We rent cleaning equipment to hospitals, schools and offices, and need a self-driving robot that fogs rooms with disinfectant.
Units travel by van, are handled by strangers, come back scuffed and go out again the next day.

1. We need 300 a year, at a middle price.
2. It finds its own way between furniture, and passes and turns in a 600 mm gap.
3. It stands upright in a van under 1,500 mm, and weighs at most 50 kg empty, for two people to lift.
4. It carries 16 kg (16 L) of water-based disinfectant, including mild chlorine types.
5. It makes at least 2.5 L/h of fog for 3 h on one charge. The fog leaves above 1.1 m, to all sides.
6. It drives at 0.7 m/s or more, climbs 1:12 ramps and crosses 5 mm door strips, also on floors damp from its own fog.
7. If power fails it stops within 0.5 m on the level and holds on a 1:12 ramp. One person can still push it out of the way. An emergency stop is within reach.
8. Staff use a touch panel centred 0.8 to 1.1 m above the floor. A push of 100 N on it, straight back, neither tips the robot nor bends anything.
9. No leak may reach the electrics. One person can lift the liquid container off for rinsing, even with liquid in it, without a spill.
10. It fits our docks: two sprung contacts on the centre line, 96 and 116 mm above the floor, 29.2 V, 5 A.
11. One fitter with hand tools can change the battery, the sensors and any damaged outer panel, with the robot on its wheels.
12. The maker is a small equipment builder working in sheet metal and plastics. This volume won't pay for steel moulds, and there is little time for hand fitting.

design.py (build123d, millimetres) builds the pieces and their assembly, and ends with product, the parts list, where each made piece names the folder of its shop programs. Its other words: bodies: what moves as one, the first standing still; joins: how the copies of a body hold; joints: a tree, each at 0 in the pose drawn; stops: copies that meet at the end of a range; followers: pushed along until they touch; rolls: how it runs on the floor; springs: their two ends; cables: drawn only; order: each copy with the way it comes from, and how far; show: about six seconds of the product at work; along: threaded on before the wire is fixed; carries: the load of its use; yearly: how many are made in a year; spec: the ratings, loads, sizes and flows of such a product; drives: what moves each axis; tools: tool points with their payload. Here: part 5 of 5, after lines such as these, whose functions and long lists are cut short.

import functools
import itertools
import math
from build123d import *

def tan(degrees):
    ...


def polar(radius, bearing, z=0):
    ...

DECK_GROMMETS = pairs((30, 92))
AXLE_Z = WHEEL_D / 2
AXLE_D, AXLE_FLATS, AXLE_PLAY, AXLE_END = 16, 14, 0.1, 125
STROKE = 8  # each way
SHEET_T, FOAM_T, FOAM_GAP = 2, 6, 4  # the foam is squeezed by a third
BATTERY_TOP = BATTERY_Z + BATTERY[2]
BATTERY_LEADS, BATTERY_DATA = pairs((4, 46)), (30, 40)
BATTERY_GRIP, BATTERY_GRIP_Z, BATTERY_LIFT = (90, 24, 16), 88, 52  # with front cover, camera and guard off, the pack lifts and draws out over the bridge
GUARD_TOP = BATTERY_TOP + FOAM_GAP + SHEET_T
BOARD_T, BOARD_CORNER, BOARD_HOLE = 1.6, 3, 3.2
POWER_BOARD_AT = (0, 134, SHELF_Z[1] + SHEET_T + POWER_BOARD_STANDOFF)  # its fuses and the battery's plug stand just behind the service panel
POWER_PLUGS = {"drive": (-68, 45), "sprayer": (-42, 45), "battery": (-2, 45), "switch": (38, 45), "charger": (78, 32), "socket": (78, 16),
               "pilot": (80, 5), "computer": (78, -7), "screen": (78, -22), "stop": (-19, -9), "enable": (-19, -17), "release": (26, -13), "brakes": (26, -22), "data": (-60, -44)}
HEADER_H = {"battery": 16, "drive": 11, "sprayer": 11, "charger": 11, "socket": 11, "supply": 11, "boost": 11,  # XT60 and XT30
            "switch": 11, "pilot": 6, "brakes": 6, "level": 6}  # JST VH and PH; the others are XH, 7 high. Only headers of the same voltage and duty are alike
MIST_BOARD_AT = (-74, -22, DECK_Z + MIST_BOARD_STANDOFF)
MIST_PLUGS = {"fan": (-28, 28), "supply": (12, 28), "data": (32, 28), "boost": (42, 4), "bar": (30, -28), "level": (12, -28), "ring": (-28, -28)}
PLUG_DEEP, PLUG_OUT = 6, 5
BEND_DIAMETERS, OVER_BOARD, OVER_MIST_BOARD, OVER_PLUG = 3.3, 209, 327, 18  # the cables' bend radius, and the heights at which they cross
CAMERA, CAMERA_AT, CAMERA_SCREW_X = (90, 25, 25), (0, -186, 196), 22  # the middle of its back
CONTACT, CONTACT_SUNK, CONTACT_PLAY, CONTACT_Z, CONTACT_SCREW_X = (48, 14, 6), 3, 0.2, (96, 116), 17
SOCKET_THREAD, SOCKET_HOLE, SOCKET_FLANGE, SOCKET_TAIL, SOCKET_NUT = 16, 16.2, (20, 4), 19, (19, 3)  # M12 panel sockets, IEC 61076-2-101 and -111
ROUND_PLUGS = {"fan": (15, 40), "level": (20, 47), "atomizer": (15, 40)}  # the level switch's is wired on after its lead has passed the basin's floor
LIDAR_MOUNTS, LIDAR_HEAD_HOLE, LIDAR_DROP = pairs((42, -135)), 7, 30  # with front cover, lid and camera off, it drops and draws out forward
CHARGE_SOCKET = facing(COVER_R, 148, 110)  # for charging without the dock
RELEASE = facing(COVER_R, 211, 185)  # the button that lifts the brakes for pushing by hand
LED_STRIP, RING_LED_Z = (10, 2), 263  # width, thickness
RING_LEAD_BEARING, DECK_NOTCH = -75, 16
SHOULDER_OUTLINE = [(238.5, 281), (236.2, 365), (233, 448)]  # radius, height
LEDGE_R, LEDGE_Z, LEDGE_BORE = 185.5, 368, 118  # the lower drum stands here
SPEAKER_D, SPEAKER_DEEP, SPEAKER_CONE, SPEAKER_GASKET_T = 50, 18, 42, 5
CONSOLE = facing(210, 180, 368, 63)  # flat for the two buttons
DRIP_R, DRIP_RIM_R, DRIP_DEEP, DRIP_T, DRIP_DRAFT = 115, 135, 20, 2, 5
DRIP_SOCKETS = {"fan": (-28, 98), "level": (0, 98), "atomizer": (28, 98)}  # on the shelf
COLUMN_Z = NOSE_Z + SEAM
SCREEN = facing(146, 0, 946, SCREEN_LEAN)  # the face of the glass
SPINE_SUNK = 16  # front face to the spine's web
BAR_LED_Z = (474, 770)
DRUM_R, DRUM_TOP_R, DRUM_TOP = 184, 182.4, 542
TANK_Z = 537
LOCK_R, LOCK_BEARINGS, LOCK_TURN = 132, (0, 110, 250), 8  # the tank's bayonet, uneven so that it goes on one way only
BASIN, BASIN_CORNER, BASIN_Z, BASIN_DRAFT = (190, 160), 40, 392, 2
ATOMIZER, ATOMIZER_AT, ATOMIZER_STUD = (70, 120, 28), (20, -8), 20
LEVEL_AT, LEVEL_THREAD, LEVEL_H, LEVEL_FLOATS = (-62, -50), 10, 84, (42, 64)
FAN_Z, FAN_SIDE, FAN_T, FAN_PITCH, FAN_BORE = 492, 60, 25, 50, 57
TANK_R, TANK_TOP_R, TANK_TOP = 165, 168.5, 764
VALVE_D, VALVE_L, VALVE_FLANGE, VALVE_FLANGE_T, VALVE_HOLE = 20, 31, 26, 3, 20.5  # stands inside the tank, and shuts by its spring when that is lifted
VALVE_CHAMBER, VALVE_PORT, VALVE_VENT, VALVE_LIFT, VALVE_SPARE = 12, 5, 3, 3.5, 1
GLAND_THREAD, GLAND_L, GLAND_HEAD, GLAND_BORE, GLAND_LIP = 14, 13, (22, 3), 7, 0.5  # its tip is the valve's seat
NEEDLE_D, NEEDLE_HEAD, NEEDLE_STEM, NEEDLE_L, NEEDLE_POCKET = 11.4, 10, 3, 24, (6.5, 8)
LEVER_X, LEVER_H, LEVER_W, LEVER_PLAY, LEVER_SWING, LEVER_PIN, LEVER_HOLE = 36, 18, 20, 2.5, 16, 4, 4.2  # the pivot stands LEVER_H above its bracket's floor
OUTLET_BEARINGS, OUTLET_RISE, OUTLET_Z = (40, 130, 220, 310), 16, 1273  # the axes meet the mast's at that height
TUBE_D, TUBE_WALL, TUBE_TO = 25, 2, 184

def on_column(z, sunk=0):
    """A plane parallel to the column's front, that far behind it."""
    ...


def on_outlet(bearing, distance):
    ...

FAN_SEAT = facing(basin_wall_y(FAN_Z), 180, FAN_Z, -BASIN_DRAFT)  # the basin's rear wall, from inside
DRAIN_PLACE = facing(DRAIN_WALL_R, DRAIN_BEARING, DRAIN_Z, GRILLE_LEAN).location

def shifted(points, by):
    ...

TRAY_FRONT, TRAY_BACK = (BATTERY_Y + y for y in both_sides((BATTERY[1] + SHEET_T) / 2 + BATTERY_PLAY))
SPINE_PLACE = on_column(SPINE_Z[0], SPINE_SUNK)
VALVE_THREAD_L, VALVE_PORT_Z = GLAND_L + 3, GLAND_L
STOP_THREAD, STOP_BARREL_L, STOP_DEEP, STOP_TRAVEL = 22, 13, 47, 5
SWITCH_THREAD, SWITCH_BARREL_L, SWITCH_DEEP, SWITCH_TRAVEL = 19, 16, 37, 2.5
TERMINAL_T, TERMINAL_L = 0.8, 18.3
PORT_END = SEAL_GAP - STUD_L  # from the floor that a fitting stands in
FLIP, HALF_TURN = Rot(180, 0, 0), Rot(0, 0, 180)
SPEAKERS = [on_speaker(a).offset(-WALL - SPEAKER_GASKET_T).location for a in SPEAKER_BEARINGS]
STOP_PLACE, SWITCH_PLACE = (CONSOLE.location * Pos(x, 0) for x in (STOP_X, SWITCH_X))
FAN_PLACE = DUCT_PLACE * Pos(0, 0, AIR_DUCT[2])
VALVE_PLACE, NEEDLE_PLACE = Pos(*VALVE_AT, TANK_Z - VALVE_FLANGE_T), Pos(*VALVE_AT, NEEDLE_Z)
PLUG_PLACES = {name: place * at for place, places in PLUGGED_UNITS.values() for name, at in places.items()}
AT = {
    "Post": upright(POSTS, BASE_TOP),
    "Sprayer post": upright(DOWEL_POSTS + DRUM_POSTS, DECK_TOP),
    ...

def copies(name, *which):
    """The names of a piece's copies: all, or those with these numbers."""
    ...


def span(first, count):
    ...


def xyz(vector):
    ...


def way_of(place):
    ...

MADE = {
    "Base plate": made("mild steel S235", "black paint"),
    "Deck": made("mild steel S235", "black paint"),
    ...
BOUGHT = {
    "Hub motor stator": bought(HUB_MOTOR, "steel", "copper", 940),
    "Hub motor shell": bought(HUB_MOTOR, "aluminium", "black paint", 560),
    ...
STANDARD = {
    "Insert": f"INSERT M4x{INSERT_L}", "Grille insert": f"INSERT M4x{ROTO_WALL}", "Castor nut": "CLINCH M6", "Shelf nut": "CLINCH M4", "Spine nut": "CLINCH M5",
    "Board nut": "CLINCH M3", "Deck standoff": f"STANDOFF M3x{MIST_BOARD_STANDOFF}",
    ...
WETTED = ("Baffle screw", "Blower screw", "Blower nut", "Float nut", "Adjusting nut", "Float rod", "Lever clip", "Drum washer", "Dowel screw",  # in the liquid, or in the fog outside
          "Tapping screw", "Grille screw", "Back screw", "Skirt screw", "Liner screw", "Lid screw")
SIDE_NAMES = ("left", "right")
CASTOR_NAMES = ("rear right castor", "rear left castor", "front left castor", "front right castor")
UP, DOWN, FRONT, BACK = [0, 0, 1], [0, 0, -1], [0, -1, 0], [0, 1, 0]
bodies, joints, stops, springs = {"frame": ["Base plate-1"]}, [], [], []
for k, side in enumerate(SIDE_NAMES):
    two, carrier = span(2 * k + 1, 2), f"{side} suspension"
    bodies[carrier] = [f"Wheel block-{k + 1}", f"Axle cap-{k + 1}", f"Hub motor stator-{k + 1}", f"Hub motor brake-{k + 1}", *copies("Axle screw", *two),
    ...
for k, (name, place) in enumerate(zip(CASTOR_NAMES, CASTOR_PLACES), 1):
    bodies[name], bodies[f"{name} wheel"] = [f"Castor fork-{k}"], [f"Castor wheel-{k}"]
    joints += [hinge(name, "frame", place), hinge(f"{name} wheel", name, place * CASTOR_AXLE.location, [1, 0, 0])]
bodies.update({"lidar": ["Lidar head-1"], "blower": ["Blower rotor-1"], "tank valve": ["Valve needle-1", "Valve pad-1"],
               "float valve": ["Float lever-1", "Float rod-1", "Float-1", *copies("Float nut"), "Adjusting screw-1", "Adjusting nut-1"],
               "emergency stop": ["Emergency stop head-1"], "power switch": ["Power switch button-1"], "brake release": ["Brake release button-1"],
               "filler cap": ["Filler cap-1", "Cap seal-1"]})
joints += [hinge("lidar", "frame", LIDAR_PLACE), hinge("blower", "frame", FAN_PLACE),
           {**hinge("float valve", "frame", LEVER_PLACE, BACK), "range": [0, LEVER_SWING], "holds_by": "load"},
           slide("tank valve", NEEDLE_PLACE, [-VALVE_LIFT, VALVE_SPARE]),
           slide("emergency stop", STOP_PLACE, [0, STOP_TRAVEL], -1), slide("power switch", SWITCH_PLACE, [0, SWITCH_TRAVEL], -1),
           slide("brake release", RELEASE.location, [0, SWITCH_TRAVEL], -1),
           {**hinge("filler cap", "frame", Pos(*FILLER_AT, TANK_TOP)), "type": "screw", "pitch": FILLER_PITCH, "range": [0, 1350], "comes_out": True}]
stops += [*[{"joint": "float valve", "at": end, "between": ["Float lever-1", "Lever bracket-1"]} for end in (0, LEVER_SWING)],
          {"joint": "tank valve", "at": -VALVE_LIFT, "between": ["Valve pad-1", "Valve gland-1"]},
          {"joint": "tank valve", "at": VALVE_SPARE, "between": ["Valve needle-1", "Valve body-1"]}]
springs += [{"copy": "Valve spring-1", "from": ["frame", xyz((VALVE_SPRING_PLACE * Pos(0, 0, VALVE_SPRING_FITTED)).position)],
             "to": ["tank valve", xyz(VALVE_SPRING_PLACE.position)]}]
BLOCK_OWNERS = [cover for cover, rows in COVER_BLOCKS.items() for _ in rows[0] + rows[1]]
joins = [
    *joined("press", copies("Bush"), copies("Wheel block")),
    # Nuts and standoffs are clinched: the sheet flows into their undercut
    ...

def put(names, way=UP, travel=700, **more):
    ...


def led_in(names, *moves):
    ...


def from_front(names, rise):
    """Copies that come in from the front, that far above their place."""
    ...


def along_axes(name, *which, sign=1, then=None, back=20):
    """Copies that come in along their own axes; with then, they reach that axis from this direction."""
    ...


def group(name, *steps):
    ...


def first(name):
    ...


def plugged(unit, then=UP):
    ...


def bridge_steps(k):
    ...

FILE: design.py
def wheel_steps(k):
    side = SIDE_NAMES[k]
    return group(f"{side} drive", first(f"Wheel block-{k + 1}"), along_axes("Bush", *span(4 * k + 1, 4)),
                 put([f"Hub motor stator-{k + 1}", f"Hub motor brake-{k + 1}", *bodies[f"{side} wheel"]]), put(f"Axle cap-{k + 1}"),
                 along_axes("Axle screw", *span(2 * k + 1, 2))) + put(f"@{side} drive")


def shelf_steps(k, unit, *first_fitted):
    four = span(4 * k + 1, 4)
    return group(f"shelf {k + 1}", first(f"Shelf-{k + 1}"), along_axes("Shelf nut", *four), *first_fitted, put(unit), along_axes("Unit screw", *four)) + put(f"@shelf {k + 1}")


def camera_steps(k, name):
    return along_axes("Depth camera", k + 1) + along_axes("Camera screw", *span(2 * k + 1, 2)) + plugged(name, then=None)


def cover_steps(cover, way, *first_fitted, last_fitted=()):
    which = [k for k, owner in enumerate(BLOCK_OWNERS, 1) if owner == cover]
    blocks = [led_in(f"Cover block-{k}", Plane(AT["Cover block"][k - 1]).x_dir * -30, (0, 0, 300 * way_of(AT["Cover block"][k - 1]).Z)) for k in which]
    return group(cover.lower(), first(f"{cover}-1"), *first_fitted, *blocks, along_axes("Insert", *which), *last_fitted) + put(f"@{cover.lower()}", way)


def port_steps(name, k=1, body=None):
    return put(f"{name} seal-{k}") + put(body or f"{name}-{k}") + put(f"{name} nut-{k}", DOWN)


BEHIND_COLUMN = -SPINE_PLACE.z_dir
order = sum([
    first("Base plate-1"), put("Hose grommet-1"), along_axes("Bridge prop"), along_axes("Prop screw", 1, 2), bridge_steps(0), bridge_steps(1),
    along_axes("Bridge screw"), along_axes("Prop screw", 3, 4),
    *[group(f"contact {k}", first(f"Charging contact-{k}"), along_axes("Contact stud", k)) for k in (1, 2)],
    group("contacts", first("Contact block-1"), put("@contact 1", BACK), put("@contact 2", BACK), along_axes("Contact screw")),
    put("@contacts", BACK), along_axes("Contact block screw"), along_axes("Ring terminal"), along_axes("Spring washer"), along_axes("Lug screw"),
    put("Battery tray-1"), along_axes("Side stop"), along_axes("Tray screw"),
    along_axes("Guide"), along_axes("Post"), along_axes("Frame screw", *span(1, 8)), along_axes("Buffer", *span(1, 4)),
    wheel_steps(0), wheel_steps(1), along_axes("Buffer", *span(5, 4)), along_axes("Spring"), along_axes("Stop sleeve"), along_axes("Upper block"), along_axes("Guide screw"),
    along_axes("Short standoff"), shelf_steps(0, "Motor driver-1"), along_axes("Long standoff"),
    plugged("driver"),
    shelf_steps(1, "Computer-1", along_axes("Board nut")), along_axes("Shelf screw"), plugged("computer"),
    along_axes("Board standoff"), put("Power board-1"), along_axes("Board screw", *span(1, 5)), put("Overflow pipe-1"),
    cover_steps("Left cover", [1, 0, 0]), cover_steps("Right cover", [-1, 0, 0]),
    cover_steps("Rear cover", BACK, along_axes("Screw pad", *span(4, 4), sign=-1, then=UP), put("Charging socket-1", CHARGE_SOCKET.z_dir), along_axes("Socket nut", 4, then=UP),
                put(["Brake release body-1", "Brake release button-1"], RELEASE.z_dir), led_in("Brake release nut-1", RELEASE.z_dir * -40, (0, 0, 300))),
    put("Rear skirt-1", DOWN), along_axes("Skirt screw", *span(5, 8)), put("Heel-1", DOWN), along_axes("Heel screw"), put("Slot liner-1"), along_axes("Liner screw", *span(3, 6)),
    group("deck", first("Deck-1"), along_axes("Deck standoff", sign=-1), along_axes("Deck grommet"),
          along_axes("Sprayer post"), along_axes("Frame screw", *span(9, 6)),
          group("light ring", first("Ring carrier-1"), put("Ring LED strip-1"), put("Light ring-1")), put("@light ring", DOWN), along_axes("Carrier screw"),
          group("rear camera", first("Rear camera bracket-1"), camera_steps(1, "rear camera")), put("@rear camera", DOWN), along_axes("Bracket screw", 1, 2),
          group("spine", first("Spine-1"), along_axes("Spine nut"), along_axes("Spine standoff", sign=-1), put("Bar LED strip-1", -BEHIND_COLUMN),
                put("Spine foot-1", BEHIND_COLUMN), along_axes("Spine screw")),
          put("@spine"), along_axes("Foot screw"),
          put("Mist board-1"), along_axes("Board screw", *span(6, 4)),
          put("Boost converter-1"), along_axes("Unit screw", *span(9, 4)), plugged("boost")),
    put("@deck"), along_axes("Frame screw", *span(15, 4)),
    group("shoulder", first("Shoulder-1"), along_axes("Screw pad", 1, 2, 3, sign=-1),
          *[led_in(f"{name}-{k}", way_of(at) * -10, (0, 0, -300)) for k, at in enumerate(SPEAKERS, 1) for name in ("Speaker gasket", "Speaker")],
          put(["Emergency stop body-1", "Emergency stop head-1"], CONSOLE.z_dir), put("Emergency stop nut-1", -CONSOLE.z_dir), put("Emergency stop contacts-1", -CONSOLE.z_dir),
          put(["Power switch body-1", "Power switch button-1"], CONSOLE.z_dir), put("Power switch nut-1", -CONSOLE.z_dir)),
    put("@shoulder", SPINE_PLACE.y_dir), along_axes("Drum washer"), along_axes("Dowel screw"),
    group("column", first("Front shell-1"), put("Light bar lens-1", BEHIND_COLUMN), along_axes("Shell block"), along_axes("Insert", *span(len(BLOCK_OWNERS) + 1, 6)),
          put("Screen gasket-1", SCREEN.z_dir), put(["Touchscreen-1", "Touchscreen panel-1"], SCREEN.z_dir)),
    put("@column", -BEHIND_COLUMN),
    group("bracket", first("Screen bracket-1"), along_axes("Head standoff", sign=-1)), put("@bracket", BEHIND_COLUMN),
    along_axes("Shell screw"), along_axes("Screen bracket screw"), along_axes("Screen screw"), plugged("screen", then=BACK),
    put("Seam seal-1", BACK),
    [{"put": ["Overflow hose-1"], "in_place": "threaded"}],  # down the pipe, through the open ledge
    group("drip tray", first("Drip tray-1"), put([f"{name.capitalize()} socket-1" for name in DRIP_SOCKETS]), along_axes("Socket nut", 1, 2, 3), port_steps("Drain fitting", 2)),
    led_in("@drip tray", (0, 0, 80), (0, 500, 0)), along_axes("Tapping screw", 1, 2, 3, then=BACK, back=60),
    group("fog generator", first("Lower drum-1"), along_axes("Grille insert"), put("Tank gasket-1"), port_steps("Level switch"), port_steps("Drain fitting"),
          port_steps("Standpipe"), put("Duckbill-1", DOWN),
          put("Drain elbow-1", DOWN), put("Drain coupling-1", way_of(DRAIN_PLACE)), led_in("Drain coupling nut-1", way_of(DRAIN_PLACE) * -58, (0, 0, -300)),
          [{"put": ["Drain hose-1"], "in_place": "threaded"}],  # through the drum's open underside
          group("blower", first("Air duct-1"), put(["Blower frame-1", "Blower rotor-1"], FAN_SEAT.z_dir), along_axes("Blower screw", *span(1, 4)), along_axes("Blower nut", *span(1, 4))),
          put("@blower", BACK), along_axes("Blower screw", 5, 6), led_in("Air deflector-1", FAN_SEAT.z_dir * -15, (0, 0, 300)), along_axes("Blower nut", 5, 6, then=UP, back=12),
          group("float", first("Float lever-1"), put("Float rod-1", DOWN), put("Float nut-1", DOWN), put("Float nut-2", DOWN), put("Float-1", DOWN),
                group("adjuster", first("Adjusting screw-1"), put("Adjusting nut-1", DOWN)), put("@adjuster")),
          group("baffle", first("Baffle-1"), put("Lever bracket-1"), put("@float"), put("Lever pin-1", FRONT), put("Lever clip-1", [-1, 0, 0])),
          group("atomizer", first("Atomizer-1"), put("@baffle"), along_axes("Baffle screw")), port_steps("Atomizer", body="@atomizer")),
    led_in("@fog generator", (0, 0, 50), (0, 600, 0)), along_axes("Drum screw", then=BACK, back=200),
    led_in([f"{name.capitalize()} plug-1" for name in DRIP_SOCKETS], (0, 0, 20), (0, 60, 10), (0, 0, 25), (0, 500, 0)), led_in("Air grille-1", (0, 10, 0), (0, 0, 300)), along_axes("Grille screw"),
    # The back shell tips back and lifts out past the drum, so that the screen is reached with only the tank off
    [{**led_in("Back shell-1", (0, 15, 105), (0, 500, 0))[0], "turn": {"at": [0, -165, COLUMN_Z], "axis": [-1, 0, 0], "angle": 4}}], along_axes("Back screw", then=BACK),
    # Lidar, battery and front camera go in last, from the front, the way they are changed
    group("lidar unit", first(["Lidar base-1", "Lidar head-1"]), put("Lidar plate-1"), along_axes("Lidar screw"), plugged("lidar", then=DOWN)),
    from_front("@lidar unit", -LIDAR_DROP), from_front(copies("Bracket screw", 3, 4), -LIDAR_DROP - 10), from_front("Battery-1", BATTERY_LIFT),
    group("guard", first("Battery guard-1"), put("Battery pad-1", DOWN), led_in("Ballast-1", (0, -20, 20), (0, -500, 0)), along_axes("Ballast screw")),
    [{**put("@guard", FRONT)[0], "turn": {"at": [0, TRAY_BACK - SHEET_T / 2, GUARD_TOP], "axis": [-1, 0, 0], "angle": 3}}],
    group("front camera", first("Camera bracket-1"), camera_steps(0, "front camera")), put("@front camera", FRONT), from_front(copies("Thumb screw"), 15),
    put("Liner lid-1", FRONT),
    cover_steps("Front cover", FRONT, put("Sensor window-1", BACK), last_fitted=[along_axes("Skirt spacer", sign=-1), put("Front skirt-1", DOWN), along_axes("Skirt screw", *span(1, 4))]),
    from_front(copies("Lid screw") + copies("Liner screw", 1, 2), 15), put("Service panel-1", BACK), along_axes("Tapping screw", *span(4, 4)),
    group("tank", first("Tank-1"), put("Tank handle-1", [1, 0, 0]), put("Tank handle-2", [-1, 0, 0]), put("Filler neck-1"), put("Valve body-1", DOWN), along_axes("Tank stud", sign=-1), put("Strainer-1"),
          group("cap", first("Filler cap-1"), put("Cap seal-1", DOWN)), put("@cap"),
          group("needle", first("Valve needle-1"), put("Valve pad-1", DOWN), put("Valve spring-1")), put("@needle", DOWN),
          put("Valve gland seal-1", DOWN), put("Valve gland-1", DOWN)),
    [{**led_in("@tank", (0, 0, 18), (0, 12, 6), (0, 500, 0))[0], "turn": {"at": [0, 0, TANK_Z], "axis": UP, "angle": LOCK_TURN}}],
    group("mast", first("Mast collar-1"), put("O-ring-1", DOWN), put("Mast-1"), put("Hub-1"), along_axes("Outlet socket"), along_axes("Outlet tube")),
    led_in("@mast", (0, 0, 40), (0, 500, 0)),
], [])


# ---- Cables

def lead(d, colour, *corners, last="frame"):
    """A cable along straight runs, with a bend at each corner. Its last run may lie on a moving body."""
    points = [Vector(c) for c in corners]
    ways = [(b - a).normalized() for a, b in zip(points, points[1:])]
    stations = [(points[0], ways[0])]
    for p, u, v in zip(points[1:], ways, ways[1:]):
        back = BEND_DIAMETERS * d * tan(u.get_angle(v) / 2)
        stations += [(p - u * back, u), (p + v * back, v)]
    stations.append((points[-1], ways[-1]))
    return {"d": d, "finish": f"{colour} rubber",
            "through": [[last if k >= len(stations) - 2 else "frame", xyz(p), xyz(way)] for k, (p, way) in enumerate(stations)]}


def out_of(place, far, near=PLUG_OUT):
    """The first run from a plug."""
    return [(place * Pos(0, 0, d)).position for d in (near, far)]

def into(place, far, near=PLUG_OUT):
    return out_of(place, far, near)[::-1]


def header(board, plugs, name, z, aside=0):
    """The first run from a board's header: straight up to that height."""
    x, y = shifted([plugs[name]], board)[0]
    return [(x + aside, y, board[2] + BOARD_T + HEADER_H.get(name, 7)), (x + aside, y, z)]


def power_board(name, z=OVER_BOARD, aside=0):
    return header(POWER_BOARD_AT, POWER_PLUGS, name, z, aside)


def mist_board(name, z=OVER_MIST_BOARD):
    return header(MIST_BOARD_AT, MIST_PLUGS, name, z)


def lane(side, x, y, low, high):
    """An upright run through a deck grommet: x outward and y rearward from its middle."""
    return [(side * (DECK_GROMMETS[1][0] + x), DECK_GROMMETS[1][1] + y, z) for z in (low, high)]


def by_spine(x, z, behind):
    """A point that far behind the front of the spine's web."""
    return on_column(z, SPINE_SUNK + behind).from_local_coords((x, 0))


def up_to_screen(x, low, plug):
    side = math.copysign(1, x)
    return [by_spine(x, low, 20), by_spine(x, 430, 9), by_spine(x, 770, 9), SCREEN.from_local_coords((x, -135, -25.5)), SCREEN.from_local_coords((46 * side, -102, -25.5)),
            *into(PLUG_PLACES[plug], 22)]


def from_computer(name):
    """The first runs from a socket in the computer's front: out, and up past the edge of the power board."""
    start, corner = out_of(PLUG_PLACES[f"computer {name}"], 19)
    return [start, corner, (corner.X, corner.Y, POWER_BOARD_AT[2] + 8)]


def under_tray(name, z):
    return [(*DRIP_SOCKETS[name], height) for height in (z, LEDGE_Z + DRIP_T - SOCKET_TAIL)]


def into_round_plug(name):
    end = LEDGE_Z + DRIP_T + SOCKET_FLANGE[1] + ROUND_PLUGS[name][1]
    return [(*DRIP_SOCKETS[name], z) for z in (end + OVER_PLUG, end)]


def basin_lead(d, colour, port, name, x):
    """From a stud under the basin, over the tray's shelf, and in a loop down into its plug."""
    low, shelf, loop, last = LEDGE_Z - 8, LEDGE_Z + 11, 128, into_round_plug(name)
    return lead(d, colour, (*port, BASIN_Z + PORT_END), (*port, low), (x, 52, low), (x, 80, shelf), (x, loop, shelf), (x, loop, last[0][2]), *last)


def wheel_lead(side, k):
    return lead(6, "black", *out_of(PLUG_PLACES[f"driver {SIDE_NAMES[k]} wheel"], 38), (side * 106, 54, 112), (side * 106, 30, 140), (side * 106, 0, 140),
                (side * 106, 0, AXLE_Z), (side * (AXLE_END + 2), 0, AXLE_Z), last=f"{SIDE_NAMES[k]} suspension")


def brake_lead(side, k):
    """The brake's two cores leave the wheel's cable at its plug."""
    plug = PLUG_PLACES[f"driver {SIDE_NAMES[k]} wheel"] * Pos(side * 5, 0)
    return lead(3, "yellow", *power_board("brakes", 216, 2 * side), (side * 92, 119, 216), *into(plug, 36))


def speaker_lead(side, k):
    return lead(3, "black", *from_computer(f"{('right', 'left')[k]} speaker"), *lane(side, 7, 0, 226, 298), (side * 178, 52, 298), (side * 182, -60, 298),
                *into(SPEAKERS[k] * FLIP, 50, SPEAKER_DEEP))


# Rails
#   25.6 V, 30 A: battery, through its own protection board, to the 30 A main fuse at the power board's input.
#   25.6 V switched, 25 A: two relays in series on the power board, each with its coil behind one contact of the emergency stop. Nothing bridges the second.
#       A small relay and a 22 ohm resistor across the first charge the loads' capacitors, for half a second at most. The board's controller reads both stop
#       contacts and the voltage behind each relay. With all open it finds a welded first or small relay; with the small one closed, a welded second.
#       It goes no further if one has welded or a charger's plug is in, and after a stop only when the reset on the touchscreen is pressed.
#       The rail feeds the motor driver (15 A fuse; 2 x 4.2 A rated, 2 x 7.5 A peak) and the mist board (10 A fuse; 7.8 A).
#   25.6 V, 0.6 A: the brakes' supply, through the power switch and the stop's first contact to the driver's brake output, and back through the release button.
#   25.6 V, 0.6 A: the release button's own supply, through a 2 A fuse ahead of the main fuse, the power switch and the stop.
#   12 V, 5 A: the converter on the power board, behind a 5 A fuse and the power switch, but not the stop: computer with its USB loads 1.8 A, touchscreen 0.7 A.
#   5 V, 1.5 A: the computer's USB ports, for lidar and depth cameras. 5 V, 0.1 A: each board's own regulator, for its controller.
#   48 V, 3.3 A: the boost converter, for the atomizer.
#   29.2 V, 5 A: the dock's contacts or the charging socket, each through blocking diodes, so that they are dead until used, and a 10 A fuse.
#       A 2.2 kilohm resistor drains the diodes' leakage from the dock's contacts. The charger's plug bridges the socket's two pilot pins, which the controller reads.
# Loads and inputs
#   Hub motors: the motor driver, one cable each with three phases, Hall sensors, encoder and brake. It takes its orders over CAN, and its enable
#       from the stop's second contact. It is set to 0.8 m/s and 0.2 m/s2: 65 N on a 1:12 ramp, against 117 N of grip on a damp floor.
#   Brakes: springs apply them whenever the stop, the switch, a fuse or the battery takes their current away. Their 75 N stops the full robot
#       from 0.8 m/s in 0.3 m and holds it on a 1:12 ramp (52 N). To push it, the release button in the rear cover is latched: one pole lifts
#       them from its own supply, the other takes the supply from the stop's contacts, so that nothing can drive. The computer shuts the robot down with
#       a tenth of the charge left, three hours or more of release; the charging socket feeds the button too.
#   Lidar and both depth cameras: USB from the computer. Speakers: its amplifier. Touchscreen: 12 V from the power board, Ethernet from the computer.
#   Battery gauge and temperature: RS-485 to the computer. Stop, relays and the dock's voltage: a serial lead from the power board.
#   Atomizer, blower, light ring and light bar: MOSFETs on the mist board. Level switch: its two inputs. Its orders: a serial lead from the computer.
#       The drum's three leads end in sealed plugs on the drip tray's shelf, behind the air grille.
# Both boards are lacquered against the fog once tested
# Each lead is drawn along its shortest way, without ties, slack or the plugs on the boards' headers
cables = [
    *[lead(4, colour, (x, y, BATTERY_TOP + 3), (x, y, OVER_BOARD), *power_board("battery", aside=x * 0.9)[::-1]) for (x, y), colour in zip(BATTERY_LEADS, ("black", "red"))],
    lead(3, "grey", *from_computer("battery"), (*BATTERY_DATA, POWER_BOARD_AT[2] + 8), (*BATTERY_DATA, BATTERY_TOP + 3)),
    lead(6, "red", *power_board("drive", 211), (-110, 156, 211), *into(PLUG_PLACES["driver supply"], 50)),
    lead(3, "yellow", *power_board("enable", 199), (-50, 68, 199), *into(PLUG_PLACES["driver enable"], 19)),
    wheel_lead(1, 0), wheel_lead(-1, 1), brake_lead(1, 0), brake_lead(-1, 1),
    lead(4, "yellow", *power_board("release", 226), (-60, 130, 226), (-80, 140, 205), *into(RELEASE.location * FLIP, 56, SWITCH_DEEP)),
    lead(4, "grey", *out_of(PLUG_PLACES["computer bus"], 36), *into(PLUG_PLACES["driver bus"], 36)),
    lead(4, "red", *power_board("computer", 201), (110, 130, 201), *into(PLUG_PLACES["computer supply"], 46)),
    lead(3, "grey", *power_board("data", 199), (-96, 148, 199), *into(PLUG_PLACES["computer power board"], 36)),
    *[lead(3, colour, *power_board("charger", 202, aside), (*corner, 202), (*corner, z), (66, 201.5, z), (TERMINAL_L, 201.5, z))
      for colour, aside, corner, z in zip(("black", "red"), (2.5, -2.5), ((100, 184), (93, 188)), CONTACT_Z)],
    lead(4, "red", *power_board("socket", 205), (104, 166, 205), *into(CHARGE_SOCKET.location * FLIP, 36, SOCKET_TAIL)),
    lead(2, "grey", *power_board("pilot", 197), (114, 154, 197), *into(CHARGE_SOCKET.location * Pos(3, 0) * FLIP, 38, SOCKET_TAIL)),
    lead(4, "grey", *out_of(PLUG_PLACES["computer camera"], 50), (-110, -130, CAMERA_AT[2]), *into(PLUG_PLACES["front camera"], 40)),
    lead(4, "grey", *from_computer("rear camera")[:2], (12, 68, 190), (10, 98, 232), (10, 98, 266), (0, 167, 266), *into(PLUG_PLACES["rear camera"], 19)),
    lead(4, "grey", *from_computer("lidar"), (-12, 86, 226), (-12, 86, PLUG_PLACES["lidar"].position.Z), *into(PLUG_PLACES["lidar"], 40)),
    lead(5, "red", *power_board("sprayer"), *lane(-1, 0, 7, OVER_BOARD, OVER_MIST_BOARD), *mist_board("supply")[::-1]),
    lead(3, "grey", *from_computer("mist board"), *lane(-1, 0, -7, 226, 319), *mist_board("data", 319)[::-1]),
    lead(4, "yellow", *power_board("stop"), *lane(-1, -7, 0, OVER_BOARD, 302), *into(STOP_PLACE * FLIP, 72, STOP_DEEP)),
    lead(4, "black", *power_board("switch"), (16, 128, OVER_BOARD), *lane(1, -7, 0, OVER_BOARD, 302), *into(SWITCH_PLACE * FLIP, 72, SWITCH_DEEP)),
    lead(4, "red", *power_board("screen", 201), *lane(1, 0, 7, 201, 303), *up_to_screen(9, 303, "screen supply")),
    lead(4, "blue", *from_computer("screen"), *lane(1, 0, -7, 226, 297), *up_to_screen(-9, 297, "screen data")),
    speaker_lead(-1, 0), speaker_lead(1, 1),
    lead(5, "red", *mist_board("boost", 330), (-8, -38, 330), *into(PLUG_PLACES["boost in"], 35)),
    lead(5, "black", *out_of(PLUG_PLACES["boost out"], 23), *under_tray("atomizer", 326)),
    *[lead(4, colour, *mist_board(name, 335), *under_tray(name, 335)) for name, colour in (("level", "grey"), ("fan", "black"))],
    basin_lead(5, "black", ATOMIZER_AT, "atomizer", 48), basin_lead(4, "grey", LEVEL_AT, "level", -14),
    lead(4, "black", *[(FAN_PLACE * Pos(x, y, FAN_T / 2)).position for x, y in ((FAN_SIDE / 2, -12), (48, -12), (48, -42))], *into_round_plug("fan")),
    lead(4, "white", *mist_board("ring"), polar(225, RING_LEAD_BEARING, OVER_MIST_BOARD), polar(225, RING_LEAD_BEARING, RING_LED_Z + LED_STRIP[0])),
    lead(3, "white", *mist_board("bar"), by_spine(-42, OVER_MIST_BOARD, 20), by_spine(-42, 375, 20), by_spine(-42, 425, -2), by_spine(0, 455, -2),
         by_spine(0, BAR_LED_Z[0], -1.6)),
]

WHEEL_SPEED, RUN = 180 * 6, 300
product = {
    "name": "Mobile disinfection spray robot",
    "yearly": 300,
    "pieces": {**{name: {"folder": name.lower().replace(" ", "_"), **piece} for name, piece in MADE.items()}, **BOUGHT,
               **{name: {"bought": size, **({"material": "stainless steel 316"} if name in WETTED else {})} for name, size in STANDARD.items()}},
    "bodies": bodies,
    "joins": joins,
    "joints": joints,
    "stops": stops,
    "springs": springs,
    "followers": [{"joint": "tank valve", "between": ["Valve needle-1", "Adjusting screw-1"], "toward": -1}],
    "drives": [*[{"joint": f"{side} wheel", "by": [f"Hub motor stator-{k}", f"Hub motor shell-{k}"], "rated": 4.7, "peak": 12, "speed": WHEEL_SPEED, "brake": True}
                 for k, side in enumerate(SIDE_NAMES, 1)],
               {"joint": "lidar", "by": ["Lidar base-1", "Lidar head-1"], "rated": 0.004, "peak": 0.01, "speed": 3600, "brake": False},
               {"joint": "blower", "by": ["Blower frame-1", "Blower rotor-1"], "rated": 0.003, "peak": 0.008, "speed": 30000, "brake": False}],
    "rolls": {"along": FRONT, "wheels": [*[[f"{side} wheel", f"Tyre-{k}"] for k, side in enumerate(SIDE_NAMES, 1)],
                                         *[[f"{name} wheel", f"Castor wheel-{k}"] for k, name in enumerate(CASTOR_NAMES, 1)]]},
    "tools": [{"on": "Tank-1", "at": [0, 0, (TANK_Z + TANK_TOP) / 2], "payload_kg": 16}],
    "carries": [{"on": ["Tank-1"], "newtons": 160}],
    "cables": cables,
    "order": order,
    "show": [{"light": True, "move": {"lidar": 720, "blower": 1440, **{name: 180 for name in CASTOR_NAMES}}, "seconds": 1},
             {"move": {"roll": RUN / 2, "lidar": 1440, "blower": 2880, "float valve": LEVER_SWING, **{f"{side} suspension": STROKE for side in SIDE_NAMES}}, "seconds": 1},
             {"move": {"roll": RUN, "lidar": 2160, "blower": 4320, **{f"{side} suspension": 0 for side in SIDE_NAMES}}, "seconds": 1},
             {"move": {"lidar": 2880, "blower": 5760, **{name: 360 for name in CASTOR_NAMES}}, "seconds": 0.8},
             {"move": {"roll": 0, "lidar": 4320, "blower": 8640, "float valve": 0}, "seconds": 2},
             {"move": {"lidar": 5040}, "seconds": 0.8}],
    "spec": {"size": [2 * SHOULDER_OUTLINE[0][0], 2 * SHOULDER_OUTLINE[0][0], None], "grams": 48300,
             "volts": 25.6, "watts": 246, "run_hours": 3,
             "loads": [{"on": "Touchscreen-1", "newtons": 100, "way": BACK}],
             "flows": [{"of": "water", "bar": 0.02, "in": xyz((VALVE_PLACE * Pos(0, 1 - VALVE_D / 2, VALVE_PORT_Z)).position),
                        "out": xyz((VALVE_PLACE * Pos((GLAND_BORE + NEEDLE_STEM) / 4, 0, -GLAND_HEAD[1])).position),
                        "open": {"float valve": 0}, "shut": {"float valve": LEVER_SWING, "tank valve": -VALVE_LIFT}, "bore": 1.5},
                       {"of": "air", "bar": 0.001, "in": [0, DRUM_R - 10, FAN_Z], "out": xyz(on_outlet(OUTLET_BEARINGS[0], TUBE_TO - 3).origin), "bore": 8}]},
}
